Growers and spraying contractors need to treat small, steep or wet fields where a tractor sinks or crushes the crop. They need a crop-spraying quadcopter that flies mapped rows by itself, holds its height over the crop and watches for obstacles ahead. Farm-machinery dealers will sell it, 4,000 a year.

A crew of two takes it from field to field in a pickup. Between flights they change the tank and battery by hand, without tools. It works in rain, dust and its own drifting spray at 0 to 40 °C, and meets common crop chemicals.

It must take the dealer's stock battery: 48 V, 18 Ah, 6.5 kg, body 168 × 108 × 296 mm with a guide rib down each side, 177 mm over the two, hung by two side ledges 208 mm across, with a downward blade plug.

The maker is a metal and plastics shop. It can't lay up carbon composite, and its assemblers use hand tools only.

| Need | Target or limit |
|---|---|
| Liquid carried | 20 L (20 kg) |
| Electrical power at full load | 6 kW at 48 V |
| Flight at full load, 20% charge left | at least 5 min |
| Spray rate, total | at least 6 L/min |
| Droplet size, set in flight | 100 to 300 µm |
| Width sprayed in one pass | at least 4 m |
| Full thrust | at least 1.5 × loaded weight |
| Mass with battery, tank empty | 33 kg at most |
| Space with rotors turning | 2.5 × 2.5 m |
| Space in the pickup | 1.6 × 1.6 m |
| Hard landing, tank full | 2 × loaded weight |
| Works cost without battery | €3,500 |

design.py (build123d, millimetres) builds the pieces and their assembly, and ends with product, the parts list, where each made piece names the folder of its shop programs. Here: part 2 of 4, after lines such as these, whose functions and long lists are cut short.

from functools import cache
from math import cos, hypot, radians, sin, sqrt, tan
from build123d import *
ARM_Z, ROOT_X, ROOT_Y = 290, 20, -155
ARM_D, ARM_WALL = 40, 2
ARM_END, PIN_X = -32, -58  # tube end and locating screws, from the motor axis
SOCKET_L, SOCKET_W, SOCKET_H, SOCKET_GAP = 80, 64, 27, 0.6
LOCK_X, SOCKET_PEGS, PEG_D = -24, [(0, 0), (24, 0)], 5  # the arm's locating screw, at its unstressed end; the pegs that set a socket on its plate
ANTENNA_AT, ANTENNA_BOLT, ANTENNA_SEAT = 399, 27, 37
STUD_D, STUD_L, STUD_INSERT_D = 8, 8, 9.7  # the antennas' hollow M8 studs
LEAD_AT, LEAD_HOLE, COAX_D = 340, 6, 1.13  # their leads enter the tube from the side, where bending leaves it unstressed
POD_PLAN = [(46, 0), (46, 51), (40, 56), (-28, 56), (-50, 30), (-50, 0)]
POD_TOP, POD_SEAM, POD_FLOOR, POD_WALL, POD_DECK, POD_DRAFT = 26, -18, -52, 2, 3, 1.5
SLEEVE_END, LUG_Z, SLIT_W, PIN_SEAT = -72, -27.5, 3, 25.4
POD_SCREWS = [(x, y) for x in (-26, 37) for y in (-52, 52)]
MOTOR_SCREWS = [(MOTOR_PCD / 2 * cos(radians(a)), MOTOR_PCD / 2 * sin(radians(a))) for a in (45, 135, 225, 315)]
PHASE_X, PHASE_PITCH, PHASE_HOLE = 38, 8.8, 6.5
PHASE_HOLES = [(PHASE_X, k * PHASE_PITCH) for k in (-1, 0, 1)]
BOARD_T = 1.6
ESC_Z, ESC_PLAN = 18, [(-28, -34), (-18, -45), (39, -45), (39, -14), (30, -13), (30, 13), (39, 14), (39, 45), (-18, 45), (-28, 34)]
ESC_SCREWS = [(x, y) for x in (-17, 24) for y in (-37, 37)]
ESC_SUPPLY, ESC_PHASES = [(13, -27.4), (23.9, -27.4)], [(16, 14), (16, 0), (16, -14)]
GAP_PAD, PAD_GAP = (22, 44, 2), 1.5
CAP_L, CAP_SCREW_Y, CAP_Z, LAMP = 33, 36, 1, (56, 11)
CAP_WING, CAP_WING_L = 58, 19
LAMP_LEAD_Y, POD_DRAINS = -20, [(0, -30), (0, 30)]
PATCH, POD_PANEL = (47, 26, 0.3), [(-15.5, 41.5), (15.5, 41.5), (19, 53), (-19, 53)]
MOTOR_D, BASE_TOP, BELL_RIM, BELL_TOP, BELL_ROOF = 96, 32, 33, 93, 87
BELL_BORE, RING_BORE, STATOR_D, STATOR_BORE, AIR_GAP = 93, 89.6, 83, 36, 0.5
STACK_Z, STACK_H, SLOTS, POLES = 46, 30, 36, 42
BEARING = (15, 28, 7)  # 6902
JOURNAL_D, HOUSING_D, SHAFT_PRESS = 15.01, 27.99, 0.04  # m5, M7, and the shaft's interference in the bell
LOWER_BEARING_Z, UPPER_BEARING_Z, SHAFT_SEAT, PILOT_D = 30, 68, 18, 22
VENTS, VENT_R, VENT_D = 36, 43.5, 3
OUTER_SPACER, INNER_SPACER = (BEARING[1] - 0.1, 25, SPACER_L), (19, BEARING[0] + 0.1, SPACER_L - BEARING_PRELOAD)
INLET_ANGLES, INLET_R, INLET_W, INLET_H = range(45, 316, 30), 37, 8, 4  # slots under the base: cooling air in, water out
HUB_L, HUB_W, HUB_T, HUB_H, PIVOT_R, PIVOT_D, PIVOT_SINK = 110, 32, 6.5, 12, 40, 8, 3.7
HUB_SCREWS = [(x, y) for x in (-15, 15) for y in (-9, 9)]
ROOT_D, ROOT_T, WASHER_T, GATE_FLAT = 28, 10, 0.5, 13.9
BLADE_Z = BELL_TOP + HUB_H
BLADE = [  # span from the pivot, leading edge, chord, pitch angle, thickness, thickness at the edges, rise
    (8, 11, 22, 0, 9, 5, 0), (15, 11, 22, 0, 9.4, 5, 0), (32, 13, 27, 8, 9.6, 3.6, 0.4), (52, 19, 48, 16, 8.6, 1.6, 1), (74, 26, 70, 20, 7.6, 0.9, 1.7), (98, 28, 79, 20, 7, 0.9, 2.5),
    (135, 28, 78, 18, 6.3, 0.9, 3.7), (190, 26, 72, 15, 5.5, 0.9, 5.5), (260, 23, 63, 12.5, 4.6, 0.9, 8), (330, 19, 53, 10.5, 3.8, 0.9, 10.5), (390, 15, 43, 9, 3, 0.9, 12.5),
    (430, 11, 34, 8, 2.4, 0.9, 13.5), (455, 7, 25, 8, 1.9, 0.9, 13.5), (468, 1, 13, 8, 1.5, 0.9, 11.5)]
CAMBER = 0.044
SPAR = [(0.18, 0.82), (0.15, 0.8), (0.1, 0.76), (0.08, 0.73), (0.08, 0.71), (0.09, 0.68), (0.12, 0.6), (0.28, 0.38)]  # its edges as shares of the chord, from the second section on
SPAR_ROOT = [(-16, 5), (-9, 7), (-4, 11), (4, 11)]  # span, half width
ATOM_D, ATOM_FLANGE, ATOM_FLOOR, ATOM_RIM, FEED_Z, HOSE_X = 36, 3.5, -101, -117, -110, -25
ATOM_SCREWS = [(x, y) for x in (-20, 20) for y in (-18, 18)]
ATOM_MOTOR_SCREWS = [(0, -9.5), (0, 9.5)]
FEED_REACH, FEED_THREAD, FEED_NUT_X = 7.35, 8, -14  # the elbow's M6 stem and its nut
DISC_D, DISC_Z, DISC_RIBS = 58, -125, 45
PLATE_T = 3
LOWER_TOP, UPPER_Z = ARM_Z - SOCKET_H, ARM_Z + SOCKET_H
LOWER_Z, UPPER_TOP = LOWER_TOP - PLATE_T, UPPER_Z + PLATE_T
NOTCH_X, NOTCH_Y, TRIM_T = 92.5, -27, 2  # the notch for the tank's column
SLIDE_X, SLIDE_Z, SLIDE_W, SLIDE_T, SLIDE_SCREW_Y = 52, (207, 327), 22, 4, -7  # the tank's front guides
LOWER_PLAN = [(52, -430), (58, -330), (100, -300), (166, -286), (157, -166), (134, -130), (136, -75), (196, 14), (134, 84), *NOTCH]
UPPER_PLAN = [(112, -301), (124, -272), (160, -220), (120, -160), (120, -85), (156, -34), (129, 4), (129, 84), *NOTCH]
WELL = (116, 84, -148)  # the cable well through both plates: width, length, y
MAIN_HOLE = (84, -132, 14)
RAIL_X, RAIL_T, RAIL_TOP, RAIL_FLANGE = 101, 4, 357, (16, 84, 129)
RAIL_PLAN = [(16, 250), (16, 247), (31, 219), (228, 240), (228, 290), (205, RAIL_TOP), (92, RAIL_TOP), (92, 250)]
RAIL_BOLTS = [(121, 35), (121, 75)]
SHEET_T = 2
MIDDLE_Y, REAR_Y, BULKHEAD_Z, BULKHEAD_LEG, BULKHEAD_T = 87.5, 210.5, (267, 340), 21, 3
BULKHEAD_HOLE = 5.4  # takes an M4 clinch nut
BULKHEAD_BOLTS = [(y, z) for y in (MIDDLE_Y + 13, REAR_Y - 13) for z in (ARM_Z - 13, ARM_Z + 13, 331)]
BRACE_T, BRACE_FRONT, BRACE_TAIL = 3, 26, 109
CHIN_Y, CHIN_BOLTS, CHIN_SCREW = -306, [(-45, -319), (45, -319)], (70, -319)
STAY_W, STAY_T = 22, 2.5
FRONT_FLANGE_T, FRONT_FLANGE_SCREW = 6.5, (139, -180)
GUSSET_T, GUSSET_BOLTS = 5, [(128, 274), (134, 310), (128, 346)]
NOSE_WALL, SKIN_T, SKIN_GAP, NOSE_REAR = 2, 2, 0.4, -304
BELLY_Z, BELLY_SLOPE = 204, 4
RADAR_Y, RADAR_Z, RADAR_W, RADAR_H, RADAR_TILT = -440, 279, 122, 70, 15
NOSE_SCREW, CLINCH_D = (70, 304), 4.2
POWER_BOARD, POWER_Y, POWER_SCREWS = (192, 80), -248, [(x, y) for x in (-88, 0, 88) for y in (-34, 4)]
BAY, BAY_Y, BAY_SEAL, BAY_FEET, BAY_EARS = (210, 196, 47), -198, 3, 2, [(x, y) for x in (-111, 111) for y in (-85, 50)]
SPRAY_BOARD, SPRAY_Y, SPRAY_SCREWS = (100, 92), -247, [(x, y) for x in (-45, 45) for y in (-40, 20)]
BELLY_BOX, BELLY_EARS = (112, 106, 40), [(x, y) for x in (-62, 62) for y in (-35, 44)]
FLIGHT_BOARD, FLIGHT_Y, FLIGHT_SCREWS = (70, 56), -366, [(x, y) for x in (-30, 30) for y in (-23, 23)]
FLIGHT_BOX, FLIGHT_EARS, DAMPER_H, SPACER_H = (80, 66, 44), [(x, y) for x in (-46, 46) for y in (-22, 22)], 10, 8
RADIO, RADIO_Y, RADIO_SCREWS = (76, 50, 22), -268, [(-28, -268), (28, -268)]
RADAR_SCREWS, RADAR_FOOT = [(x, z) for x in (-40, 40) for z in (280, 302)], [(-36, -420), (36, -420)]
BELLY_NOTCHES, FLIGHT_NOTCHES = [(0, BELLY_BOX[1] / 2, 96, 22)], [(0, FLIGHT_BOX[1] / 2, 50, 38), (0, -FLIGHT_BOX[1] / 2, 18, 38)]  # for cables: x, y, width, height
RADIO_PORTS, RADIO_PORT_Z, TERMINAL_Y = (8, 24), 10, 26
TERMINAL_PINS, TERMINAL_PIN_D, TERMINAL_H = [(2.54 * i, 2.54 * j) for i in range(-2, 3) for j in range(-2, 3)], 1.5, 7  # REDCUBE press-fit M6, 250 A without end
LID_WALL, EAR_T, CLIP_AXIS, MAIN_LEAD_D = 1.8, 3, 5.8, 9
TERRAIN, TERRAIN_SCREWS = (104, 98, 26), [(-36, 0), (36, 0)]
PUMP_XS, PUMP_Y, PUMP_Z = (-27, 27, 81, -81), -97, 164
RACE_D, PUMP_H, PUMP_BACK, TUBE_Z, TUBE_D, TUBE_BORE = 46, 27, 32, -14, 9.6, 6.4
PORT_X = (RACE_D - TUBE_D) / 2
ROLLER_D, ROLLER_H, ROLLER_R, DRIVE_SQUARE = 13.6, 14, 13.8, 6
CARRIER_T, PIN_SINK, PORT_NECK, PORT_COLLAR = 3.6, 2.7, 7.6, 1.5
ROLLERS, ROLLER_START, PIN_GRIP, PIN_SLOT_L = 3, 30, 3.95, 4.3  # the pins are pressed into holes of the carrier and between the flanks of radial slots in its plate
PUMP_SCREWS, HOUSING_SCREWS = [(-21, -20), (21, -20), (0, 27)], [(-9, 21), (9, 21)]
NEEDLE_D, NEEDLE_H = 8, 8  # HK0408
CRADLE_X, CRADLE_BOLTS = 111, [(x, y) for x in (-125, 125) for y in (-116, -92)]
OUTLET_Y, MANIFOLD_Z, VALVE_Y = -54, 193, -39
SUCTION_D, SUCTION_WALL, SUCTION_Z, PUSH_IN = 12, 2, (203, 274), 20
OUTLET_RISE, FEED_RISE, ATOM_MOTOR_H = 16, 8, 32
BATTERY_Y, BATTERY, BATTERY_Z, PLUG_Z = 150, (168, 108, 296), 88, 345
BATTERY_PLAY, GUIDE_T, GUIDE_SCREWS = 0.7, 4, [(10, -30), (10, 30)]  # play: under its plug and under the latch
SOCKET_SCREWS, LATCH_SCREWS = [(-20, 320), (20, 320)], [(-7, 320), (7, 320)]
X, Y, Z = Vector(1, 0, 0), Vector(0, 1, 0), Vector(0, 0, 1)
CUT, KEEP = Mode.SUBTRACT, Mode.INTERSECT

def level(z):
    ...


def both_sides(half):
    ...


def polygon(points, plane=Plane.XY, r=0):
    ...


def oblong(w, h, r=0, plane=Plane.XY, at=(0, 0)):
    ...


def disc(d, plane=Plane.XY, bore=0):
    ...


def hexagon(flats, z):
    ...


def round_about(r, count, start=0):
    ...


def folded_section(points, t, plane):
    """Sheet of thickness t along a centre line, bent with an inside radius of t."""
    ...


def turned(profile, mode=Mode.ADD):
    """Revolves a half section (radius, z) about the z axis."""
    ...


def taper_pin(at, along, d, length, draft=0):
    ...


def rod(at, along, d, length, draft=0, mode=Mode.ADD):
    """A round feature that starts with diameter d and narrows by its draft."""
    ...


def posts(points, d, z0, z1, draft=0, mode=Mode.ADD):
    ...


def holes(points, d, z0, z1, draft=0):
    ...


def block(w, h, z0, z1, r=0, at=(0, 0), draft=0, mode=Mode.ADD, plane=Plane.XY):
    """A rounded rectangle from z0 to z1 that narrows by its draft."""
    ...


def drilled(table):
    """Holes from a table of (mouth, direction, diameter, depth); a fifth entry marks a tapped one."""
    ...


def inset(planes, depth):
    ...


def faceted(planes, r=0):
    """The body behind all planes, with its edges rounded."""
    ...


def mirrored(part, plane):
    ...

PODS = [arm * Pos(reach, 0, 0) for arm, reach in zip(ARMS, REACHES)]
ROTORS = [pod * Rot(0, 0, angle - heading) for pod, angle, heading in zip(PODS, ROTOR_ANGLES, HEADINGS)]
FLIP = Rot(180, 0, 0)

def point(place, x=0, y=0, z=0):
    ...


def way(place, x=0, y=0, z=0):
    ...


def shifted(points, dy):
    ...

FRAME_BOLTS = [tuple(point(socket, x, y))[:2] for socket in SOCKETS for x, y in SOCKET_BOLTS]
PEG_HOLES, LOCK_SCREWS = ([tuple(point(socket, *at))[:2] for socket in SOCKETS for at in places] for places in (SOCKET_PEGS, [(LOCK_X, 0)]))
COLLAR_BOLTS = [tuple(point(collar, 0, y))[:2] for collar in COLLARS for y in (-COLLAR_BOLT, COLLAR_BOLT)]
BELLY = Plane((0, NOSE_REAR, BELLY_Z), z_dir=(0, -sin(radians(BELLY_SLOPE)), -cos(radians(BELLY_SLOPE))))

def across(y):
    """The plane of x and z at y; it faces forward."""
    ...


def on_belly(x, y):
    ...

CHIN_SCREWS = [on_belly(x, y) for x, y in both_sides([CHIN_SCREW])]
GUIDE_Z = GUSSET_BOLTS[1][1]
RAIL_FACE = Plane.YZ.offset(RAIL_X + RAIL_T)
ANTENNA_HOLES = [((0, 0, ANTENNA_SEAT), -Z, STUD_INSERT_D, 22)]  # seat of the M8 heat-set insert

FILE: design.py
def lead_channel():
    with BuildPart() as channel:
        block(30, 4.4, 15, ANTENNA_SEAT - STUD_L - 1, at=(-15, 0), draft=2)
    return channel.part


@cache
def antenna_clamp_moulding():
    with BuildPart() as moat:
        posts([(0, 0)], 34, ANTENNA_SEAT, 5, 1)
        holes([(0, 0)], 2 * STUD_D + 0.6, ANTENNA_SEAT, 5, -1)
        rod((-30, 0, 0), X, ARM_D + 5, 60, mode=CUT)
    with BuildPart() as clamp:
        rod((-22, 0, 0), X, ARM_D + 5, 44)
        block(42, 60, SOCKET_GAP, 30, draft=1, mode=KEEP)
        block(14, 2 * ANTENNA_BOLT + 9, SOCKET_GAP, 4, 4, draft=1)
        posts([(0, 0)], 39, ANTENNA_SEAT, 5, -1)
        add(moat.part, mode=CUT)
        rod((-30, 0, 0), X, ARM_D, 60, mode=CUT)
        holes([(0, 0)], STUD_INSERT_D - 0.3, ANTENNA_SEAT, 15, 0.55)
        add(lead_channel(), mode=CUT)
        holes([(0, -ANTENNA_BOLT), (0, ANTENNA_BOLT)], 3.4, 0, 5)
    return clamp.part


def make_antenna_clamp():
    with BuildPart() as clamp:
        add(antenna_clamp_moulding())
        drilled(ANTENNA_HOLES)
    return clamp.part


def make_rtk_antenna():
    with BuildPart() as antenna:
        turned([(0, -STUD_L), (STUD_D / 2, -STUD_L), (STUD_D / 2, 0), (19, 0), (21, 2), (21, 18), (16.5, 21), (16, 60), (14, 62), (0, 62)])
    return antenna.part


def make_radio_antenna():
    with BuildPart() as antenna:
        turned([(0, -STUD_L), (STUD_D / 2, -STUD_L), (STUD_D / 2, 0), (19, 0), (18, 1), (11, 3), (8.5, 72), (7, 74), (0, 74)])
    return antenna.part


# ---------------------------------------------------------------- motor pods

def pod_walls(z, leans):
    """Planes through the edges of the pod's plan at height z; a positive lean narrows the pod upward."""
    planes = []
    for (x0, y0), (x1, y1), lean in zip(POD_PLAN, POD_PLAN[1:], leans):
        n = Vector(y1 - y0, x0 - x1, 0).normalized() + Z * tan(radians(lean))
        planes += [Plane((x0, s * y0, z), z_dir=(n.X, s * n.Y, n.Z)) for s in ((1, -1) if x0 != x1 else (1,)) if lean]
    return planes


@cache
def mount_body(depth):
    walls = pod_walls(POD_SEAM, [POD_DRAFT] * 5) + pod_walls(11, (0, 30, 25, 25, 0))
    return faceted(inset(walls, depth) + [level(POD_TOP - depth * POD_DECK / POD_WALL), Plane((0, 0, -40), z_dir=-Z)], 3.5 - depth)


CAP_SEAT = Pos(POD_PLAN[0][0], 0, POD_SEAM) * Rot(0, -POD_DRAFT, 0) * Pos(0, 0, CAP_Z - POD_SEAM) * Plane.YZ.location
MOUNT_SIDE_HOLES = (
    [(point(CAP_SEAT, y), way(CAP_SEAT, z=-1), 3, 8, "tap") for y in (-CAP_SCREW_Y, CAP_SCREW_Y)] + [(point(CAP_SEAT, LAMP_LEAD_Y, -6), way(CAP_SEAT, z=-1), 10, 6)]
    + [((PIN_X, s * PIN_SEAT, 0), -Y * s, 5, 8, "tap") for s in (-1, 1)] + [((PIN_X, 8, LUG_Z), -Y, 4.5, 8), ((PIN_X, -8, LUG_Z), Y, 4, 8, "tap")])


@cache
def mount_casting():
    wall = POD_PLAN[-1][0] + 1.5
    with BuildPart() as inside:
        with BuildSketch(Plane.YZ.offset(wall)):  # the seat of the arm hangs from the deck
            Circle(23)
            Polygon((22.98, -0.8), (23.9, 25), (-23.9, 25), (-22.98, -0.8), align=None)
        extrude(amount=20)
        split(bisect_by=Plane((ARM_END, 0, -23), z_dir=(1, 0, -0.025)), keep=Keep.BOTTOM)
        posts(POD_SCREWS, 6.4, POD_SEAM, POD_TOP, -1)
        for x, y in POD_SCREWS[2:]:  # webs to the corners
            block(5, 4, POD_SEAM, POD_TOP, 1, (x + 4, y), -1)
        posts(ESC_SCREWS, 6.5, ESC_Z, POD_TOP, -3)
        block(GAP_PAD[0], GAP_PAD[1], ESC_Z + PAD_GAP, POD_TOP, 3, draft=-5)
        for y in (-CAP_SCREW_Y, CAP_SCREW_Y):
            block(8, 7, CAP_Z - 5, POD_TOP, 1.5, (POD_PLAN[0][0] - 1.5, y), -1.5)
        add(mount_body(POD_WALL / 2), mode=KEEP)
    with BuildPart() as pockets:
        for y in (-16, 16):
            block(11, 9.5, POD_TOP, 10, 3, (-39.5, y), 3)
        rod((-60, 0, 0), X, 46, 40, mode=CUT)
    with BuildPart() as mount:
        add(mount_body(0))
        split(bisect_by=level(POD_SEAM), keep=Keep.TOP)
        add(mount_body(POD_WALL), mode=CUT)
        add(inside.part)
        rod((SLEEVE_END, 0, 0), X, 46, wall - SLEEVE_END, -5)
        block(15.5, 13, SLEEVE_END + 8, wall, 2, (0, LUG_Z + 2.5), -1, plane=Plane.YZ)  # clamp lugs
        block(2 * PIN_SEAT - 0.2, 12, SLEEVE_END + 8, wall, 1, draft=-0.8, plane=Plane.YZ)  # seats of the locating screws
        block(SLIT_W - 0.4, 13, SLEEVE_END, wall - 2, 0, (0, LUG_Z - 1), 0.8, CUT, Plane.YZ)  # lead for the slit
        add(pockets.part, mode=CUT)
        rod((SLEEVE_END, 0, 0), X, ARM_D - 0.6, 43, 1, CUT)
        posts([(0, 0)], BEARING[1] - 0.3, POD_TOP, LOWER_BEARING_Z, 2)  # centres the motor and keeps its lower bearing in
        holes([(0, 0)], 23.6, POD_TOP - 2, LOWER_BEARING_Z, -2)  # blind, so that the heat sink stays whole
        holes(MOTOR_SCREWS, 5.5, POD_TOP, POD_TOP - POD_DECK)
        holes(PHASE_HOLES, PHASE_HOLE, POD_TOP, POD_TOP - POD_DECK)
    return mount.part


def make_motor_mount():
    with BuildPart() as mount:
        add(mount_casting())
        rod((SLEEVE_END, 0, 0), X, ARM_D + 0.05, 43, mode=CUT)
        rod((SLEEVE_END, 0, 0), X, ARM_D + 1.05, 1, 45, CUT)
        block(46, SLIT_W, -35, -15, at=(-52, 0), mode=CUT)
        holes(POD_SCREWS, 3, POD_SEAM, POD_SEAM + 8.5)
        holes(POD_SCREWS, 2.5, POD_SEAM, POD_SEAM + 10)
        holes(ESC_SCREWS, 3, ESC_Z, POD_TOP)
        drilled(MOUNT_SIDE_HOLES)
    return mount.part


@cache
def pod_shell_body(depth):
    return faceted(inset(pod_walls(POD_SEAM, (-26, -29, -25, -22, -19)) + [Plane((0, 0, POD_FLOOR), z_dir=-Z)], depth) + [level(0)], 3.5 - depth)


def pod_shell_room():
    with BuildPart() as room:
        add(pod_shell_body(POD_WALL))
        holes(POD_SCREWS, 10.4, POD_SEAM, POD_FLOOR, -1)
        holes(ATOM_SCREWS, 6.2, POD_FLOOR + 8, POD_FLOOR, -1)
        rod((POD_PLAN[-1][0] - 4, 0, 0), X, 50.6, 12)  # notch for the arm's sleeve
    return room.part


def make_pod_shell():
    with BuildPart() as panels:  # sunk round the vents
        for side in (-1, 1):
            extrude(polygon([(x, side * y) for x, y in POD_PANEL], level(POD_FLOOR)), POD_SEAM - POD_FLOOR, Z)
        add(pod_shell_body(0.5), mode=CUT)
    with BuildPart() as shell:
        add(pod_shell_body(0))
        split(bisect_by=level(POD_SEAM), keep=Keep.BOTTOM)
        add([pod_shell_room(), panels.part], mode=CUT)
        holes(POD_SCREWS, 6.6, POD_SEAM - 2, POD_FLOOR, -1)
        holes(POD_SCREWS, 3.4, POD_SEAM, POD_SEAM - 2)
        holes(ATOM_SCREWS, 2.3, POD_FLOOR, POD_FLOOR + 8)
        holes([(0, 0)], 14, POD_FLOOR, POD_FLOOR + POD_WALL)
        holes([(HOSE_X, 0)], 10, POD_FLOOR, POD_FLOOR + POD_WALL)
        holes(POD_DRAINS, 3, POD_FLOOR, POD_FLOOR + POD_WALL)
        for side in (-1, 1):
            for x in range(-12, 13, 6):  # vents
                block(2.6, 5, POD_FLOOR, -28, 0, (x, side * 44.5), 1, CUT)
    return shell.part


def end_cap_body(depth):
    with BuildPart() as body:
        loft([oblong(w - 2 * depth, h - 2 * depth, 8 - depth, level(z)) for w, h, z in ((104, 40, 0), (101, 37, 17), (88, 27, CAP_L - depth))], ruled=True)
        loft([oblong(w - 2 * depth, h - 2 * depth, 0, level(z)) for w, h, z in ((2 * CAP_WING, 22, 0), (92, 18, 26))], ruled=True)
    return body.part


def make_end_cap():
    screws = [(-CAP_SCREW_Y, 0), (CAP_SCREW_Y, 0)]
    with BuildPart() as cap:
        add(end_cap_body(0))
        add(end_cap_body(2), mode=CUT)
        for side in (-1, 1):  # wings that lie on the pod's sides
            block(2, 22, 0, -CAP_WING_L, 0, (side * (CAP_WING - 1), 0), 0.6)
        posts(screws, 9.2, 0, CAP_L - 1, -0.6)
        block(86, 24, CAP_L, CAP_L + 2, 7, draft=10)  # bumper round the lamp
        block(80, 17, CAP_L, CAP_L + 2, 5, draft=-10, mode=CUT)
        holes(screws, 6.2, 2.5, CAP_L + 2, -0.6)
        holes(screws, 3.4, 0, 2.5)
        block(LAMP[0] + 0.4, LAMP[1] + 0.4, CAP_L - 2, CAP_L, 3, mode=CUT)
    return cap.part


def make_lamp():
    with BuildPart() as lamp:
        block(LAMP[0] + 4, LAMP[1] + 5, CAP_L - 8, CAP_L - 2, 3)
        block(*LAMP, CAP_L - 2, CAP_L, 3)
    return lamp.part


def make_pod_patch():
    with BuildPart() as patch:
        block(PATCH[0], PATCH[1], 0, PATCH[2], 2)
    return patch.part


# ---------------------------------------------------------------- motors

TUBE_TOP = UPPER_BEARING_Z + BEARING[2] + 2
BASE_WEB = [(43.4, 35), (42.4, 29.5), (32, 29.5), (29.5, 34), (23, 34)]


def base_forging():
    with BuildPart() as forging:
        turned([(0, POD_TOP + 12), (9, POD_TOP + 12), (11, POD_TOP - 1), (MOTOR_D / 2 + 1.6, POD_TOP - 1), (MOTOR_D / 2 + 1, 36), (43.6, 36), *BASE_WEB, (19.5, TUBE_TOP + 1), (0, TUBE_TOP + 1)])
    return forging.part


BASE_OUTSIDE = [(STATOR_BORE / 2 - 0.6, TUBE_TOP), (STATOR_BORE / 2 - 0.02, TUBE_TOP - 1), (STATOR_BORE / 2 - 0.02, STACK_Z), (19.5, STACK_Z), (19.5, 35), (46, 35), (46, BASE_TOP), (MOTOR_D / 2, BASE_TOP)]
BASE_INSIDE = [(BEARING[1] / 2 + 0.5, POD_TOP), (HOUSING_D / 2, POD_TOP + 1), (HOUSING_D / 2, TUBE_TOP - 2), (12.5, TUBE_TOP - 2), (12.5, TUBE_TOP)]


def make_motor_base():
    with BuildPart() as base:
        turned(BASE_OUTSIDE + [(MOTOR_D / 2, POD_TOP)] + BASE_INSIDE)
        add(base_forging(), mode=KEEP)
        holes(MOTOR_SCREWS, 5, POD_TOP, 36)
        holes(PHASE_HOLES, PHASE_HOLE, POD_TOP, 36)
        with BuildSketch(level(POD_TOP)):
            with Locations(*[Rot(0, 0, a) * Pos(INLET_R + 10, 0) for a in INLET_ANGLES]):
                SlotCenterToCenter(20, INLET_W)
        extrude(amount=INLET_H, mode=CUT)
    return base.part


def make_bearing_spacer():
    return ring(*OUTER_SPACER)


def make_inner_spacer():
    """The retainer screw clamps both inner rings and this sleeve against the shaft's shoulder."""
    return ring(*INNER_SPACER)


def make_stator_core():
    with BuildPart() as core:
        with BuildSketch(level(STACK_Z)):
            Circle(STATOR_D / 2)
            Circle(STATOR_BORE / 2, mode=CUT)
            with PolarLocations(0, SLOTS, 180 / SLOTS):
                Polygon((31, -1.3), (40, -2.1), (40.6, -0.8), (42, -0.8), (42, 0.8), (40.6, 0.8), (40, 2.1), (31, 1.3), align=None, mode=CUT)
            with PolarLocations(24, 12):
                Circle(4, mode=CUT)
        extrude(amount=STACK_H)
    return core.part


def make_stator_winding():
    with BuildPart() as coil:
        block(5.2, STACK_H + 7, 31.5, 39.5, 2.4, (0, STACK_Z + STACK_H / 2), plane=Plane.YZ)
        block(2.9, STACK_H, 31, 40, 0, (0, STACK_Z + STACK_H / 2), mode=CUT, plane=Plane.YZ)
    with BuildPart() as winding:
        with PolarLocations(0, SLOTS):
            add(coil.part)
        extrude(disc(82, level(STACK_Z - 5), 68), 2.5)  # the links between the coils
    return winding.part


BELL_OUTSIDE = [(41.5, BELL_TOP), (MOTOR_D / 2, BELL_TOP - 7), (MOTOR_D / 2, BELL_RIM)]
BELL_INSIDE = [(BELL_BORE / 2 + 0.4, BELL_RIM), (BELL_BORE / 2, BELL_RIM + 1), (BELL_BORE / 2, STACK_Z + STACK_H + 1), (45.2, STACK_Z + STACK_H + 1), (45.2, BELL_ROOF)]
BELL_BOSS = [(14.5, BELL_ROOF), (13, TUBE_TOP + 1)]  # as forged; it gives the shaft a seat 15 long


def make_bell():
    with BuildPart() as bell:
        turned(BELL_OUTSIDE + BELL_INSIDE + BELL_BOSS + [(SHAFT_SEAT / 2, TUBE_TOP + 1), (SHAFT_SEAT / 2, BELL_TOP)])
        holes(round_about(VENT_R, VENTS), VENT_D, BELL_ROOF, BELL_TOP)
        holes(HUB_SCREWS, 4, BELL_ROOF, BELL_TOP)
    return bell.part


def make_rotor_ring():
    with BuildPart() as ring:
        extrude(disc(BELL_BORE - 0.06, level(STACK_Z - 1), RING_BORE), STACK_H + 2)
    return ring.part


def make_magnet_set():
    with BuildPart() as magnets:
        extrude(disc(RING_BORE - 0.06, level(STACK_Z - 1), STATOR_D + 2 * AIR_GAP), STACK_H + 1)
        with BuildSketch(level(STACK_Z)):
            with PolarLocations(STATOR_D / 2 + 2, POLES):
                Rectangle(6, 1)
        extrude(amount=STACK_H, mode=CUT)
    return magnets.part


SHAFT = [(BEARING[0] / 2 - 0.5, LOWER_BEARING_Z + 0.2), (JOURNAL_D / 2, LOWER_BEARING_Z + 1.2), (JOURNAL_D / 2, TUBE_TOP - 2), (SHAFT_SEAT / 2 - 0.3, TUBE_TOP - 2), ((SHAFT_SEAT + SHAFT_PRESS) / 2, TUBE_TOP - 1),
         ((SHAFT_SEAT + SHAFT_PRESS) / 2, BELL_TOP), (PILOT_D / 2 - 0.03, BELL_TOP), (PILOT_D / 2 - 0.03, BELL_TOP + 4)]


def make_motor_shaft():
    with BuildPart() as shaft:
        turned([(0, SHAFT[0][1]), *SHAFT, (0, SHAFT[-1][1])])
        holes([(0, 0)], 6, SHAFT[0][1], SHAFT[0][1] + 13)
        holes([(0, 0)], 5, SHAFT[0][1], SHAFT[0][1] + 16)
    return shaft.part


def make_shaft_retainer():
    with BuildPart() as washer:
        extrude(disc(18, bore=6.4), 1.6)  # ISO 7093 M6
    return washer.part


# ---------------------------------------------------------------- propellers

PIVOTS = [(-PIVOT_R, 0), (PIVOT_R, 0)]


@cache
def hub_forging():
    with BuildPart() as hub:
        with BuildSketch(level(-1)):
            SlotOverall(HUB_L, HUB_W)
        extrude(amount=HUB_T + 0.2, taper=5)
        posts(PIVOTS, ROOT_D, HUB_T - 1, HUB_T + 1, 5)
        for x in (-1, 1):
            block(9, 28, HUB_T - 1, HUB_H + 1, 3.5, (x * 15.5, 0), 5)
    return hub.part


def make_hub_half():
    with BuildPart() as hub:
        add(hub_forging())
        block(HUB_L + 2, HUB_W + 2, 0, HUB_H, mode=KEEP)
        holes(PIVOTS, ROOT_D + 1, HUB_T, HUB_H)
        holes(PIVOTS, PIVOT_D, 0, HUB_T)
        holes(PIVOTS, 16, 0, PIVOT_SINK)
        holes([(0, 0)], PILOT_D, 0, HUB_H)
        holes(HUB_SCREWS, 4.3, 0, HUB_H)
    return hub.part


def aerofoil(row, side, shares=(0, 0.04, 0.12, 0.3, 0.5, 0.75, 1)):
    """Points of a blade section from the leading to the trailing edge: side 1 above, -1 below, 0 the camber line."""
    x, lead, chord, pitch, thick, edge, rise = row
    points = []
    for f in shares:
        y = (lead - f * chord) * cos(radians(pitch))
        half = edge / 2 + (thick - edge) / 2 * 2.6 * sqrt(f) * (1 - f)
        camber = CAMBER * chord * min(pitch / 8, 1) * 4 * f * (1 - f)
        points.append((x, y, rise + y * tan(radians(pitch)) + camber + side * half))
    return points


def chordwise(points):
    return Edge.make_spline([Vector(p) for p in points], parameters=[0, 0.06, 0.14, 0.32, 0.51, 0.76, 1])


@cache
def blade_moulding():
    sections = []
    for row in BLADE:
        upper, lower = aerofoil(row, 1), aerofoil(row, -1)
        sections.append(Face(Wire([chordwise(upper), Edge.make_line(upper[-1], lower[-1]), chordwise(lower), Edge.make_line(lower[0], upper[0])])))
    with BuildPart() as blade:
        loft(sections)
        turned([(0, -ROOT_T / 2), (ROOT_D / 2 - 0.2, -ROOT_T / 2), (ROOT_D / 2, 0), (ROOT_D / 2 - 0.2, ROOT_T / 2), (0, ROOT_T / 2)])
        split(bisect_by=Plane.YZ.offset(-GATE_FLAT), keep=Keep.TOP)
        holes([(0, 0)], PIVOT_D + 0.1, -ROOT_T, ROOT_T)
    return blade.part


def spar_room():
    """Under the camber line, where the blade is too thick to be moulded in one shot."""
    def section(top):
        (x, lead, _), (_, trail, _) = top[0], top[-1]
        corners = [top[-1], (x, trail - 3, -60), (x, lead + 3, -60), top[0]]
        return Face(Wire([Edge.make_spline([Vector(p) for p in top]), *(Edge.make_line(a, b) for a, b in zip(corners, corners[1:]))]))

    tops = [[(x, y, 0) for y in (w, 0, -w)] for x, w in SPAR_ROOT] + [aerofoil(row, 0, (a, (a + b) / 2, b)) for row, (a, b) in zip(BLADE[1:], SPAR)]
    with BuildPart() as room:
        loft([section(top) for top in tops], ruled=True)
    return room.part


def make_ccw_spar():  # the first shot; the blade is moulded over it while it is hot, which leaves a flush seam on the underside
    with BuildPart() as spar:
        add(blade_moulding())
        add(spar_room(), mode=KEEP)
    return spar.part


def make_cw_spar():
    return mirrored(make_ccw_spar(), Plane.XZ)


@cache
def make_ccw_blade():
    with BuildPart() as blade:
        add(blade_moulding())
        add(spar_room(), mode=CUT)
    return blade.part


def make_cw_blade():
    return mirrored(make_ccw_blade(), Plane.XZ)


def make_blade_washer():
    with BuildPart() as washer:
        extrude(disc(ROOT_D - 1, bore=PIVOT_D + 0.3), WASHER_T)
    return washer.part


PIVOT_GRIP = 2 * (HUB_H - PIVOT_SINK)


def make_pivot_bolt():
    with BuildPart() as bolt:
        turned([(0, 3), (6, 3), (6.5, 2.5), (6.5, 0), (PIVOT_D / 2 - 0.02, 0), (PIVOT_D / 2 - 0.02, 0.6 - PIVOT_GRIP), (3, 0.6 - PIVOT_GRIP), (3, -25), (0, -25)])
        extrude(hexagon(4, 3), -2.4, mode=CUT)
    return bolt.part


# ---------------------------------------------------------------- atomisers

ATOM_HOLES = [((-ATOM_D / 2, 0, FEED_Z), X, 6.2, 7)]

@cache
def atomiser_moulding():
    r, under = ATOM_D / 2, POD_FLOOR - ATOM_FLANGE
    with BuildPart() as housing:
        block(60, 48, POD_FLOOR, under, 8, (-2.5, 0), 2)
        turned([(0, under), (r + 2, under), (r + 1.8, -71), (r + 0.2, -73), (r - 0.5, ATOM_RIM), (r - 2.5, ATOM_RIM), (r - 2.8, ATOM_FLOOR - 2.5), (0, ATOM_FLOOR - 2.5)])
        turned([(0, POD_FLOOR), (r - 0.4, POD_FLOOR), (r - 0.7, -69), (r - 2.2, -71), (r - 2.7, ATOM_FLOOR), (0, ATOM_FLOOR)], CUT)
        block(7, 3.6, under, -76, 1, (r + 4.5, 0), 1)  # rib on the outboard side
        block(1.8, 14, ATOM_FLOOR - 2, ATOM_RIM, 0, (FEED_NUT_X - 0.9, 0), 0.6)  # flat for the elbow's nut
        holes([(0, 0)], 10, ATOM_FLOOR, ATOM_FLOOR - 2.5)
        holes([(13.7, 0)], 2.5, ATOM_FLOOR, ATOM_FLOOR - 2.5)  # drain
        holes(ATOM_MOTOR_SCREWS, 3.4, ATOM_FLOOR, ATOM_FLOOR - 2.5)
        holes(ATOM_SCREWS, 3.4, POD_FLOOR, under, 1)
        holes([(HOSE_X, 0)], 8.1, POD_FLOOR, under, 1)  # grips the hose
    return housing.part


def make_atomiser_housing():
    with BuildPart() as housing:
        add(atomiser_moulding())
        drilled(ATOM_HOLES)
    return housing.part


def make_atomiser_motor():
    with BuildPart() as motor:
        turned([(2.05, -2), (4.9, -2), (4.9, 0), (14, 0), (14, ATOM_MOTOR_H - 1), (13, ATOM_MOTOR_H), (0, ATOM_MOTOR_H), (0, 28), (2.05, 28)])
        holes(ATOM_MOTOR_SCREWS, 3, 0, 7)
    return motor.part


def make_atomiser_shaft():
    end = DISC_Z + 2 - ATOM_FLOOR
    with BuildPart() as shaft:
        turned([(0, end), (2, end), (2, -5), (4.5, -5), (4.5, -4), (2, -4), (2, 27.9), (0, 27.9)])  # with its slinger
        block(2, 5, end, end + 7, at=(2.6, 0), mode=CUT)
        holes([(0, 0)], 2, end, end + 6)
    return shaft.part


def make_spray_disc():
    """A shallow dish; the grooves between its ribs lead the liquid to the rim."""
    r = DISC_D / 2
    with BuildPart() as rib:
        loft([oblong(15, 1.1, 0, level(1), (r - 8.1, 0)), oblong(14.6, 0.8, 0, level(3.6), (r - 8.1, 0))], ruled=True)
        split(bisect_by=Plane((12, 0, 1), z_dir=(-1.4, 0, 17)), keep=Keep.TOP)
    with BuildPart() as dish:
        turned([(0, 0), (12, 0), (r, 1.4), (r - 0.1, 3), (12, 2), (4.4, 2), (4, 7), (0, 7)])
        with PolarLocations(0, DISC_RIBS):
            add(rib.part)
        with BuildSketch(level(2)):
            Circle(2.03)
            with Locations((2.63, 0)):
                Rectangle(2, 5, mode=CUT)
        extrude(amount=5, mode=CUT)
        holes([(0, 0)], 2.2, 0, 2)
    return dish.part


def elbow(leg, rise, d, bore):
    """A hose elbow about its corner: one leg of section (x, radius) along x, one of diameter d along z."""
    with BuildPart() as fitting:
        rod((0, 0, -d / 2), Z, d, rise + d / 2)
        revolve(polygon([(0, 0), *leg, (leg[-1][0], 0)]), Axis.X)
        rod((0, 0, -bore / 2 - 0.3), Z, bore + 0.4, rise + bore, mode=CUT)
        rod((0, 0, 0), X, bore, leg[-1][0], mode=CUT)
    return fitting.part


def make_feed_elbow():
    return elbow([(0, 3.75), (5, 3.75), (5, 5), (FEED_REACH, 5), (FEED_REACH, 3), (FEED_REACH + FEED_THREAD, 3)], FEED_RISE, 8.5, 3.5)


# ---------------------------------------------------------------- pumps

def pump_plan(r, back, z, corner):
    """The D-shaped plan of a pump head."""
    with BuildSketch(level(z)) as plan:
        with BuildLine():
            ThreePointArc((-r, 0), (0, -r), (r, 0))
            Polyline((r, 0), (r, back), (-r, back), (-r, 0))
        make_face()
        fillet(plan.vertices().group_by(Axis.Y)[-1], corner)
    return plan.sketch


def port_slots():
    """The tube's elbows slide into these by their necks, from the cover's side."""
    r = PORT_NECK / 2 + 0.05
    with BuildPart() as slots:
        with BuildSketch(across(PUMP_BACK + 3)):
            with Locations((-PORT_X, TUBE_Z), (PORT_X, TUBE_Z)):
                Circle(r)
                Polygon((-r - 0.4, -PUMP_H - TUBE_Z), (r + 0.4, -PUMP_H - TUBE_Z), (r, 0), (-r, 0), align=None)
        extrude(amount=7, dir=-Y)
    return slots.part


def make_pump_housing():
    r = RACE_D / 2
    with BuildPart() as housing:
        loft([pump_plan(r + 3.2, PUMP_BACK, -PUMP_H, 2), pump_plan(r + 2.7, PUMP_BACK - 0.5, 0, 1.5)], ruled=True)
        posts(PUMP_SCREWS[:2], 9, -PUMP_H, 0, 1)
        loft([pump_plan(r + 0.25, PUMP_BACK - 2.7, -PUMP_H, 0.5), pump_plan(r, PUMP_BACK - 3, -2.5, 0.4)], ruled=True, mode=CUT)
        posts(PUMP_SCREWS[2:], 7, -PUMP_H, -1, -1)
        holes([(0, 0)], 12.1, -3, 0)
        holes(HOUSING_SCREWS, 3.4, -3, 0)
        holes(PUMP_SCREWS, 3.4, 0, -PUMP_H, -0.6)
        add(port_slots(), mode=CUT)
    return housing.part


def make_pump_cover():
    with BuildPart() as cover:
        extrude(pump_plan(RACE_D / 2 + 3.2, PUMP_BACK, 0, 2), -2.5)
        posts(PUMP_SCREWS[:2], 9, 0, -2.5)
        posts([(0, 0)], 16, -2, -7.5, 3)
        turned([(RACE_D / 2 + dr, z) for dr, z in ((-1.6, 0), (0.15, 0), (0.1, 1), (-0.4, 1.8), (-1.5, 1.8))])  # pilot
        for x in (-PORT_X, PORT_X):  # tongues that shut the elbows in
            block(PORT_NECK, 2.4, 0, PUMP_H + TUBE_Z - PORT_NECK / 2 - 0.1, 0, (x, PUMP_BACK - 1.5), 1)
        holes([(0, 0)], 10.92, 0, -5)  # seat of the 685 bearing
        holes([(0, 0)], 8, 0, -5.6)
        holes(PUMP_SCREWS, 3.4, 0, -2.5)
    return cover.part


ROLLER_PINS = round_about(ROLLER_R, ROLLERS, ROLLER_START)
CARRIER_Z = (TUBE_Z + ROLLER_H / 2 + 0.3, TUBE_Z - ROLLER_H / 2 - 0.3)


def make_roller_carrier():
    top, bottom = CARRIER_Z
    with BuildPart() as carrier:
        posts([(0, 0)], 36, top + CARRIER_T, top, 1)
        posts([(0, 0)], 13, top, bottom, 1)
        holes(ROLLER_PINS, PIN_GRIP, top, top + PIN_SINK)
        block(DRIVE_SQUARE + 0.1, DRIVE_SQUARE + 0.1, bottom, top + CARRIER_T, draft=-0.6, mode=CUT)
        block(DRIVE_SQUARE + 2, DRIVE_SQUARE + 2, top + CARRIER_T, top + CARRIER_T - 1.8, draft=30, mode=CUT)  # lead-in
    return carrier.part


def make_carrier_plate():
    bottom = CARRIER_Z[1]
    with BuildPart() as plate:
        posts([(0, 0)], 36, bottom, bottom - CARRIER_T, 1)
        posts([(0, 0)], 7.1, 0.2 - PUMP_H, bottom - CARRIER_T, -20)  # stands over the bearing's inner ring
        with BuildSketch(level(bottom)):  # the slots centre the plate on the pins, however the two mouldings shrink
            with PolarLocations(ROLLER_R, ROLLERS, ROLLER_START):
                SlotOverall(PIN_SLOT_L, PIN_GRIP)
        extrude(amount=-PIN_SINK, mode=CUT)
        block(DRIVE_SQUARE + 0.1, DRIVE_SQUARE + 0.1, bottom, bottom - 2, mode=CUT)
        holes([(0, 0)], 5.1, 0.2 - PUMP_H, bottom, -0.6)
    return plate.part


def make_pump_roller():
    r, h, seat = ROLLER_D / 2, ROLLER_H / 2, NEEDLE_D / 2 - 0.04
    with BuildPart() as roller:
        turned([(seat, -NEEDLE_H / 2), (3, -NEEDLE_H / 2), (3.05, -h), (r - 0.6, -h), (r - 0.08, 0.5 - h), (r, 0), (r - 0.08, h - 0.5), (r - 0.6, h), (seat + 0.3, h), (seat, NEEDLE_H / 2)])
    return roller.part


def make_roller_pin():
    with BuildPart() as pin:
        turned([(0, 0), (1.7, 0), (2, 0.6), (2, 19.4), (1.7, 20), (0, 20)])
    return pin.part


def make_pump_tube():
    end = PUMP_BACK - 3.1 - PORT_COLLAR
    with BuildPart() as tube:
        with BuildLine(level(TUBE_Z)):
            Line((-PORT_X, end), (-PORT_X, 0))
            ThreePointArc((-PORT_X, 0), (0, -PORT_X), (PORT_X, 0))
            Line((PORT_X, 0), (PORT_X, end))
        sweep(disc(TUBE_D, Plane((-PORT_X, end, TUBE_Z), z_dir=-Y), TUBE_BORE))
    return tube.part


def make_pump_motor():
    with BuildPart() as motor:
        block(51, 57, SHEET_T, 26, 5, (0, 3.5))
        posts([(0, 0)], 32, 26, 62)
        posts([(0, 0)], 12, SHEET_T, -2)
        holes([(0, 0)], 8.05, -2, 20)
        holes(PUMP_SCREWS + HOUSING_SCREWS, 3, SHEET_T, 14)
    return motor.part


def make_pump_shaft():
    with BuildPart() as shaft:
        posts([(0, 0)], 8, 19.9, CARRIER_Z[0] + CARRIER_T)
        block(DRIVE_SQUARE, DRIVE_SQUARE, 0, CARRIER_Z[1] - 1.7, 0.7)
        posts([(0, 0)], 5, 0, -PUMP_H - 5)
    return shaft.part


def pump_elbow(corner_y, rise):
    """Its neck lies in the housing's wall, and its barb in the tube."""
    wall, r, neck = corner_y - PUMP_Y - PUMP_BACK, 4.7, PORT_NECK / 2
    collar = wall + 3.1
    root = collar + PORT_COLLAR
    return elbow([(0, r), (wall, r), (wall, neck), (collar, neck), (collar, r), (root, r), (root, 3.3), (root + 4, 3.3), (root + 4, 3.8), (root + 9, 3)], rise, 10, 4.6)


def make_outlet_elbow():
    return pump_elbow(OUTLET_Y, OUTLET_RISE)


def make_inlet_elbow():
    return pump_elbow(VALVE_Y, 30)


def port_x(x, outward):
    return x + PORT_X * outward * (1 if x > 0 else -1)


def make_manifold():
    with BuildPart() as manifold:
        drops = [(port_x(x, 1), 0) for x in PUMP_XS]
        rod((-110, 0, 0), X, 15, 220)
        posts(drops, 14, 0, -24)
        seat = SUCTION_Z[0] - MANIFOLD_Z
        posts([(0, 0)], 13, 0, seat)
        posts([(0, 0)], 18, seat - 2, seat + PUSH_IN)
        holes([(0, 0)], SUCTION_D, seat, seat + PUSH_IN)
        rod((-106, 0, 0), X, 9, 212, mode=CUT)
        holes([(0, 0)], 8, 0, 13)
        holes(drops, 5, 0, -24)
        holes(drops, 10, -13, -24)
    return manifold.part


def make_suction_hose():
    with BuildPart() as hose:
        extrude(disc(SUCTION_D, level(SUCTION_Z[0]), SUCTION_D - 2 * SUCTION_WALL), SUCTION_Z[1] - SUCTION_Z[0])
    return hose.part


# ---------------------------------------------------------------- centre frame

def flat_holes(points, z, d, *tap):
    return [((x, y, z), Z, d, PLATE_T + 0.5, *tap) for x, y in points]


SLIDE_SCREWS = both_sides([(SLIDE_X, NOTCH_Y + SLIDE_SCREW_Y)])
LOWER_TAPS = flat_holes(shifted(SPRAY_SCREWS + BELLY_EARS, SPRAY_Y) + shifted(FLIGHT_EARS, FLIGHT_Y), LOWER_Z, 3, "tap")
UPPER_TAPS = flat_holes(shifted(POWER_SCREWS, POWER_Y) + shifted(BAY_EARS, BAY_Y) + [(x, VALVE_Y) for x in (-15, 15)] + SLIDE_SCREWS, UPPER_Z, 3, "tap")


def frame_plate(plan, z, windows=(), small_holes=(), large_holes=()):
    with BuildPart() as plate:
        extrude(polygon(both_sides(plan), level(z), 5), PLATE_T, Z)
        for w, h, at in [(*WELL[:2], (0, WELL[2])), *windows]:
            block(w, h, z, z + PLATE_T, 10, at, mode=CUT)
        holes(FRAME_BOLTS + list(large_holes), 5.5, z, z + PLATE_T)
        holes(PEG_HOLES, PEG_D + 0.3, z, z + PLATE_T)
        holes(both_sides([MAIN_HOLE[:2]]), MAIN_HOLE[2], z, z + PLATE_T)
        holes([(0, VALVE_Y)], 18.6, z, z + PLATE_T)
        holes(both_sides(RAIL_BOLTS) + list(small_holes), 4.5, z, z + PLATE_T)
    return plate.part


def lower_blank():
    small = COLLAR_BOLTS + CHIN_BOLTS + CRADLE_BOLTS + RADIO_SCREWS + RADAR_FOOT
    return frame_plate(LOWER_PLAN, LOWER_Z, [(66, 72, (0, FLIGHT_Y))], small, both_sides([FRONT_FLANGE_SCREW]) + LOCK_SCREWS[:2])


def upper_blank():
    return frame_plate(UPPER_PLAN, UPPER_Z, large_holes=LOCK_SCREWS[2:])


def make_lower_plate():
    with BuildPart() as plate:
        add(lower_blank())
        drilled(LOWER_TAPS)
    return plate.part


def make_upper_plate():
    with BuildPart() as plate:
        add(upper_blank())
        drilled(UPPER_TAPS)
    return plate.part


# Bent pieces: the centre line of the section, the thickness and the section's plane
HALF_T = SHEET_T / 2
STAY_FEET = [Vector(*FRAME_BOLTS[k], UPPER_TOP) for k in (10, 7)]
STAY_SPAN = (STAY_FEET[1] - STAY_FEET[0]).length
CHIN_Z = BELLY_Z + (NOSE_WALL + HALF_T) / cos(radians(BELLY_SLOPE))
RAIL_FOLD = ([(RAIL_X + RAIL_T / 2, 215), (RAIL_X + RAIL_T / 2, LOWER_Z - RAIL_T / 2), (RAIL_FLANGE[2], LOWER_Z - RAIL_T / 2)], RAIL_T, across(RAIL_FLANGE[1]))
BRACE_X, BRACE_Z = RAIL_X + RAIL_T + BRACE_T / 2, SOCKET_H - BRACE_T / 2
BRACE_FOLD = ([(RAIL_FLANGE[2], -BRACE_Z), (BRACE_X, -BRACE_Z), (BRACE_X, BRACE_Z), (RAIL_FLANGE[2], BRACE_Z)], BRACE_T, across(RAIL_FLANGE[1]))
BULKHEAD_FOLD = (both_sides([(BULKHEAD_T / 2 - RAIL_X, BULKHEAD_LEG), (BULKHEAD_T / 2 - RAIL_X, 0)]), BULKHEAD_T, level(BULKHEAD_Z[0]))
CHIN_FOLD = ([(CHIN_Y - 21, LOWER_Z - HALF_T), (CHIN_Y, LOWER_Z - HALF_T), *[(y, CHIN_Z + on_belly(0, y).Z - BELLY_Z) for y in (CHIN_Y, CHIN_Y - 21)]], SHEET_T, Plane.YZ)
CRADLE_FOLD = (both_sides([(-CRADLE_X - 21, LOWER_Z - HALF_T), (-CRADLE_X, LOWER_Z - HALF_T), (-CRADLE_X, PUMP_Z + HALF_T)]), SHEET_T, across(PUMP_Y + 33))
RADAR_FOLD = ([(-411, LOWER_TOP + HALF_T), (RADAR_Y + NOSE_WALL + HALF_T, LOWER_TOP + HALF_T), (RADAR_Y + NOSE_WALL + HALF_T, 312)], SHEET_T, Plane.YZ)
STAY_FOLD = ([(-10, STAY_T / 2), (22, STAY_T / 2), (148, 57), (163, STAY_T / 2), (STAY_SPAN + 8, STAY_T / 2)], STAY_T, Plane.XZ)


RAIL_TAPS = [((RAIL_X, BATTERY_Y + y, GUIDE_Z + z), X, 4, RAIL_T + 0.5, "tap") for y, z in GUIDE_SCREWS]


@cache
def rail_blank():
    with BuildPart() as rail:
        extrude(folded_section(*RAIL_FOLD), RAIL_FLANGE[1] - RAIL_FLANGE[0], -Y)
        split(bisect_by=level(249), keep=Keep.TOP)
        extrude(polygon(RAIL_PLAN, Plane.YZ.offset(RAIL_X)), RAIL_T, X)
        holes(RAIL_BOLTS, 4.5, LOWER_Z, LOWER_Z - RAIL_T)
        drilled([((RAIL_X, y, z), X, 4.5, 4) for y, z in BULKHEAD_BOLTS] + [((RAIL_X, y, z), X, 5.5, 4) for y, z in GUSSET_BOLTS])
    return rail.part


def make_left_rail():
    with BuildPart() as rail:
        add(rail_blank())
        drilled(RAIL_TAPS)
    return rail.part


def make_right_rail():
    return mirrored(make_left_rail(), Plane.YZ)


def make_rail_brace():
    """A channel that ties a rail to both plates; z = 0 is the height of the arms."""
    with BuildPart() as brace:
        extrude(folded_section(*BRACE_FOLD), RAIL_FLANGE[1] - BRACE_FRONT, -Y)
        block(40, 40, 0, BRACE_T, 4, (BRACE_TAIL - 20, 0), plane=RAIL_FACE)
        holes(RAIL_BOLTS, 4.5, -SOCKET_H, SOCKET_H)
        drilled([((RAIL_X + RAIL_T, y, z - ARM_Z), X, 4.5, 4) for y, z in BULKHEAD_BOLTS[:2]])
    return brace.part


def make_bulkhead():
    with BuildPart() as bulkhead:
        extrude(folded_section(*BULKHEAD_FOLD), BULKHEAD_Z[1] - BULKHEAD_Z[0], Z)
        drilled([((x, -BULKHEAD_T / 2, z), Y, BULKHEAD_HOLE, 4) for x, z in SOCKET_SCREWS] + [((-RAIL_X, y - MIDDLE_Y, z), X, 4.5, 2 * RAIL_X) for y, z in BULKHEAD_BOLTS[:3]])
        for x in (-56, 56):
            block(48, 40, -2, 2, 8, (x, sum(BULKHEAD_Z) / 2), mode=CUT, plane=Plane.XZ)
    return bulkhead.part


CHIN_HOLES = [(at - BELLY.z_dir * NOSE_WALL, -BELLY.z_dir, CLINCH_D, 4) for at in CHIN_SCREWS]
RADAR_HOLES = [((x, RADAR_Y + NOSE_WALL, z), Y, CLINCH_D, 4) for x, z in both_sides([NOSE_SCREW])]


def chin_blank():
    with BuildPart() as bulkhead:
        extrude(folded_section(*CHIN_FOLD), 108, both=True)
        holes(CHIN_BOLTS, 4.5, LOWER_Z, LOWER_Z - SHEET_T)
    return bulkhead.part


def make_front_bulkhead():
    with BuildPart() as bulkhead:
        add(chin_blank())
        drilled(CHIN_HOLES)
    return bulkhead.part


def radar_bracket_blank():
    with BuildPart() as bracket:
        extrude(folded_section(*RADAR_FOLD), 76, both=True)
        holes(RADAR_FOOT, 4.5, LOWER_TOP, LOWER_TOP + SHEET_T)
        drilled([((x, RADAR_Y + NOSE_WALL, z), Y, 3.4, 3) for x, z in RADAR_SCREWS] + [((0, RADAR_Y + NOSE_WALL, 288), Y, 24, 3)])
    return bracket.part


def make_radar_bracket():
    with BuildPart() as bracket:
        add(radar_bracket_blank())
        drilled(RADAR_HOLES)
    return bracket.part


def make_pump_cradle():
    with BuildPart() as cradle:
        extrude(folded_section(*CRADLE_FOLD), 60, -Y)
        holes([(x, PUMP_Y) for x in PUMP_XS], 12.4, PUMP_Z, PUMP_Z + SHEET_T)
        holes([(x + u, PUMP_Y + v) for x in PUMP_XS for u, v in PUMP_SCREWS + HOUSING_SCREWS], 3.4, PUMP_Z, PUMP_Z + SHEET_T)
        holes(CRADLE_BOLTS, 4.5, LOWER_Z, LOWER_Z - SHEET_T)
    return cradle.part


def make_tank_stay():
    with BuildPart() as stay:
        extrude(folded_section(*STAY_FOLD), STAY_W / 2, both=True)
        holes([(0, 0), (STAY_SPAN, 0)], 5.8, 0, STAY_T)
    return stay.part


# ---------------------------------------------------------------- electronics

def board(outline, screws):
    with BuildPart() as laminate:
        extrude(outline, BOARD_T, Z)
        holes(screws, 3.2, 0, BOARD_T)
    return laminate.part


def make_motor_controller():
    with BuildPart() as laminate:
        add(board(polygon(ESC_PLAN), ESC_SCREWS))
        holes(ESC_SUPPLY, 4.4, 0, BOARD_T)
        holes(ESC_PHASES, 2.9, 0, BOARD_T)
    return laminate.part


def make_power_board():
    with BuildPart() as laminate:
        add(board(oblong(*POWER_BOARD), POWER_SCREWS))
        holes(both_sides([(MAIN_HOLE[0] + x, TERMINAL_Y + y) for x, y in TERMINAL_PINS]), TERMINAL_PIN_D, 0, BOARD_T)
    return laminate.part


def make_spray_board():
    return board(oblong(*SPRAY_BOARD), SPRAY_SCREWS)


def make_flight_board():
    return board(oblong(*FLIGHT_BOARD), FLIGHT_SCREWS)


def make_gap_pad():
    with BuildPart() as pad:
        block(*GAP_PAD[:2], 0, GAP_PAD[2], 3)
    return pad.part


def lid_body(size, depth, slopes):
    w, deep, h = size
    lean = tan(radians(2))
    walls = [Plane((i * w / 2, j * deep / 2, 0), z_dir=(i, j, lean)) for i, j in ((1, 0), (-1, 0), (0, 1), (0, -1))]
    return faceted(inset(walls + [level(h), *slopes], depth) + [Plane((0, 0, -20), z_dir=-Z)], 5 - depth)


def lid_room(size, notches=(), slopes=()):
    with BuildPart() as room:
        add(lid_body(size, LID_WALL, slopes))
        for x, y, w, h in notches:
            block(w, 12, 0, h, 0, (x, y), 4)
    return room.part


def lid(size, ears, notches=(), slopes=(), roof_holes=()):
    """A cover with screw ears, open at z = 0."""
    with BuildPart() as cover:
        add(lid_body(size, 0, slopes))
        split(bisect_by=Plane.XY, keep=Keep.TOP)
        for x, y in ears:
            block(16, 10, 0, EAR_T, 3, (x - 3.5 * x / abs(x), y))
        add(lid_room(size, notches, slopes), mode=CUT)
        holes(ears, 3.4, 0, EAR_T)
        for x, y, d in roof_holes:
            holes([(x, y)], d, size[2], size[2] - 2)
    return cover.part


BAY_SLOPE = [Plane((0, BAY[1] / 2, 14), z_dir=(0, 0.45, 1))]


def make_bay_cover():
    with BuildPart() as cover:
        add(lid(BAY, BAY_EARS, slopes=BAY_SLOPE))
        posts(BAY_EARS, 7, 0, -BAY_FEET, 3)  # feet that stop the seal's squeeze at a third
        holes(BAY_EARS, 3.4, 0, -BAY_FEET)
    return cover.part


def make_bay_seal():
    """Keeps what is spilt on the upper plate from running under the cover."""
    with BuildPart() as seal:
        block(BAY[0] + 3, BAY[1] + 3, 0, BAY_SEAL, 6)
        block(BAY[0] - 8, BAY[1] - 8, 0, BAY_SEAL, 3, mode=CUT)
    return seal.part


BELLY_DRAINS = [((x, BELLY_BOX[1] / 2, BELLY_BOX[2] - LID_WALL - 1.6), -Y, 3, 8) for x in (-40, 40)]


def belly_moulding():
    return lid(BELLY_BOX, BELLY_EARS, BELLY_NOTCHES, roof_holes=[(x, y, 3.4) for x, y in TERRAIN_SCREWS] + [(0, -20, 18)])


def make_belly_cover():
    with BuildPart() as cover:
        add(belly_moulding())
        drilled(BELLY_DRAINS)
    return cover.part


def make_computer_cover():
    return lid(FLIGHT_BOX, FLIGHT_EARS, FLIGHT_NOTCHES)


COMPUTER_TAPS = flat_holes(FLIGHT_SCREWS, 0, 3, "tap")


def computer_blank():
    with BuildPart() as base:
        block(FLIGHT_BOX[0] + 23, FLIGHT_BOX[1] + 1, 0, PLATE_T, 5)
        holes(FLIGHT_EARS, 3.4, 0, PLATE_T)
    return base.part


def make_computer_base():
    with BuildPart() as base:
        add(computer_blank())
        drilled(COMPUTER_TAPS)
    return base.part


def make_radio_unit():
    with BuildPart() as radio:
        block(*RADIO[:2], 0, RADIO[2], 4, (0, RADIO_Y))
        for x in range(-30, 31, 6):
            block(3, 60, RADIO[2] - 3, RADIO[2], 0, (x, RADIO_Y), mode=CUT)
        add([taper_pin((side * x, RADIO_Y + RADIO[1] / 2, RADIO_PORT_Z), Y, 6.35, 6) for x in RADIO_PORTS for side in (-1, 1)])  # SMA sockets
        holes(RADIO_SCREWS, 4, 0, 9)
    return radio.part


def make_terrain_radar():
    with BuildPart() as radar:
        block(*TERRAIN[:2], 0, TERRAIN[2], 8, draft=3)
        fillet(radar.faces().sort_by(Axis.Z)[-1].edges(), 4)
        posts([(0, -30)], 18, TERRAIN[2], TERRAIN[2] + 2)  # ground camera
        holes(TERRAIN_SCREWS, 3, 0, 9)
    return radar.part


# ---------------------------------------------------------------- standard parts

BUTTON_HEADS = {3: (5.7, 1.65, 2), 4: (7.6, 2.2, 2.5), 5: (9.5, 2.75, 3), 6: (10.5, 3.3, 4)}
CAP_HEADS = {2: (3.8, 1.5), 3: (5.5, 2.5), 4: (7, 3), 5: (8.5, 4)}
NUTS = {3: (5.5, 2.4, 4), 4: (7, 3.2, 5), 5: (8, 4.7, 6.2), 6: (10, 5.2, 7)}


@cache
def standard(name):
    """A screw or nut from its name, such as ISO7380 M4x12."""
    norm, size = name.split()
    d, length = map(float, (size.lstrip("M").split("x") + [0])[:2])
    r = d / 2
    shank = [(0, -length), (0.76 * r, -length), (r, 0.12 * d - length), (r, 0)]
    with BuildPart() as part:
        if norm == "ISO7380":
            head, h, key = BUTTON_HEADS[d]
            turned(shank + [(head / 2, 0), (head / 2, 0.15 * h), (0.42 * head, 0.55 * h), (0.26 * head, h), (0, h)])
            extrude(hexagon(key, h), -0.6 * h, mode=CUT)
        elif norm == "ISO4762":
            head, key = CAP_HEADS[d]
            turned(shank + [(head / 2, 0), (head / 2, 0.9 * d), (0.45 * head, d), (0, d)])
            extrude(hexagon(key, d), -0.55 * d, mode=CUT)
        elif norm == "ISO4035":
            extrude(hexagon(NUTS[d][0], 0), r)
            holes([(0, 0)], d, 0, r)
        elif norm == "TAPPING":
            turned([(0, -length), (0.1 * d, -length), (r, 0.8 * d - length), (r, 0), (0.95 * d, 0), (0.95 * d, 0.48 * d), (0.63 * d, 0.83 * d), (0, 0.83 * d)])
            extrude(hexagon(0.7 * d, 0.83 * d), -0.45 * d, mode=CUT)
        else:
            flats, h, top = NUTS[d]
            extrude(hexagon(flats, 0), h)
            posts([(0, 0)], 0.94 * flats, h, top, 15)
            holes([(0, 0)], d, 0, top)
    return part.part


def ring(d, bore, h):
    with BuildPart() as part:
        extrude(disc(d, bore=bore), h)
    return part.part


def make_insert(d=3, length=4, outside=4):
    with BuildPart() as insert:
        extrude(disc(outside, bore=d), -length)
    return insert.part


def make_clinch_nut(d=3, hole=CLINCH_D):
    with BuildPart() as nut:
        turned([(d / 2, -0.9), (hole / 2, -0.9), (hole / 2, 0), (0.75 * hole, 0), (0.75 * hole, d / 2), (d / 2, d / 2)])
    return nut.part


def make_edge_trim():
    """A channel along x over a plate's edge at y = 0; the plate lies toward -y, on z = 0."""
    with BuildPart() as trim:
        block(10, PLATE_T + 2 * TRIM_T, -20, 20, 1.5, (TRIM_T - 5, PLATE_T / 2), plane=Plane.YZ)
        block(10, PLATE_T, -20, 20, 0, (-5, PLATE_T / 2), mode=CUT, plane=Plane.YZ)
    return trim.part


def make_tank_pad():
    with BuildPart() as pad:
        posts([(0, 0)], 18, 0, -11, 5)
    return pad.part


def make_spacer():
    with BuildPart() as spacer:
        extrude(hexagon(5.5, 0), SPACER_H)
        posts([(0, 0)], 3, 0, -3)
        holes([(0, 0)], 3, 2, SPACER_H)
    return spacer.part


def make_damper():
    with BuildPart() as damper:
        turned([(0, -5), (1.5, -5), (1.5, 0), (5, 0), (5, DAMPER_H), (1.5, DAMPER_H), (1.5, 5), (0, 5)])
    return damper.part


def make_cable_grommet():
    r = MAIN_HOLE[2] / 2
    with BuildPart() as grommet:
        turned([(MAIN_LEAD_D / 2, -1.2), (r + 0.8, -1.2), (r + 1.2, 0), (r, 0), (r, PLATE_T), (r + 2, PLATE_T), (r + 1.5, PLATE_T + 1.2), (MAIN_LEAD_D / 2, PLATE_T + 1.2)])
    return grommet.part


def make_coax_grommet():
    r = LEAD_HOLE / 2
    with BuildPart() as grommet:
        turned([(1.7, -ARM_WALL - 1.5), (r + 0.4, -ARM_WALL - 1.5), (r + 0.8, -ARM_WALL - 0.3), (r, -ARM_WALL - 0.3), (r, 0), (r + 1.5, 0), (r + 1, 1), (1.7, 1)])
    return grommet.part


def make_lead_bush():
    r = PHASE_HOLE / 2 + 0.04
    with BuildPart() as bush:
        turned([(2.4, -1), (4.2, -1), (4.2, 0), (r, 0), (r, 6.6), (r + 0.5, 6.6), (r - 0.4, 8), (2.4, 8)])
    return bush.part


def make_cable_clip():
    """z = 0 is its adhesive foot; the cable runs along x."""
    with BuildPart() as clip:
        block(20, 11, 0, 1.2, 2)
        rod((-4, 0, CLIP_AXIS), X, MAIN_LEAD_D + 2.4, 8)
        rod((-4, 0, CLIP_AXIS), X, MAIN_LEAD_D, 8, mode=CUT)
    return clip.part


# ---------------------------------------------------------------- where the copies stand

def each(frames, *places):
    return [frame * place for frame in frames for place in places]


def from_above(points, z):
    return [Pos(x, y, z) for x, y in points]


def from_below(points, z):
    return [Pos(x, y, z) * FLIP for x, y in points]


def opposite(place):
    """The same place on the aircraft's other side."""
    origin, x_dir, z_dir = ((-v.X, v.Y, v.Z) for v in (place.position, way(place, x=1), way(place, z=1)))
    return Plane(origin, x_dir, z_dir).location


def pair(*places):
    return [*places, *map(opposite, places)]


HERE = Location()
ALONG_ARM = Plane.YZ.location
BLADES = each(ROTORS, *[Rot(0, 0, a) * Pos(PIVOT_R, 0, BLADE_Z) for a in (0, 180)])
MOTOR_BEARINGS = each(PODS, Pos(0, 0, UPPER_BEARING_Z), Pos(0, 0, LOWER_BEARING_Z))
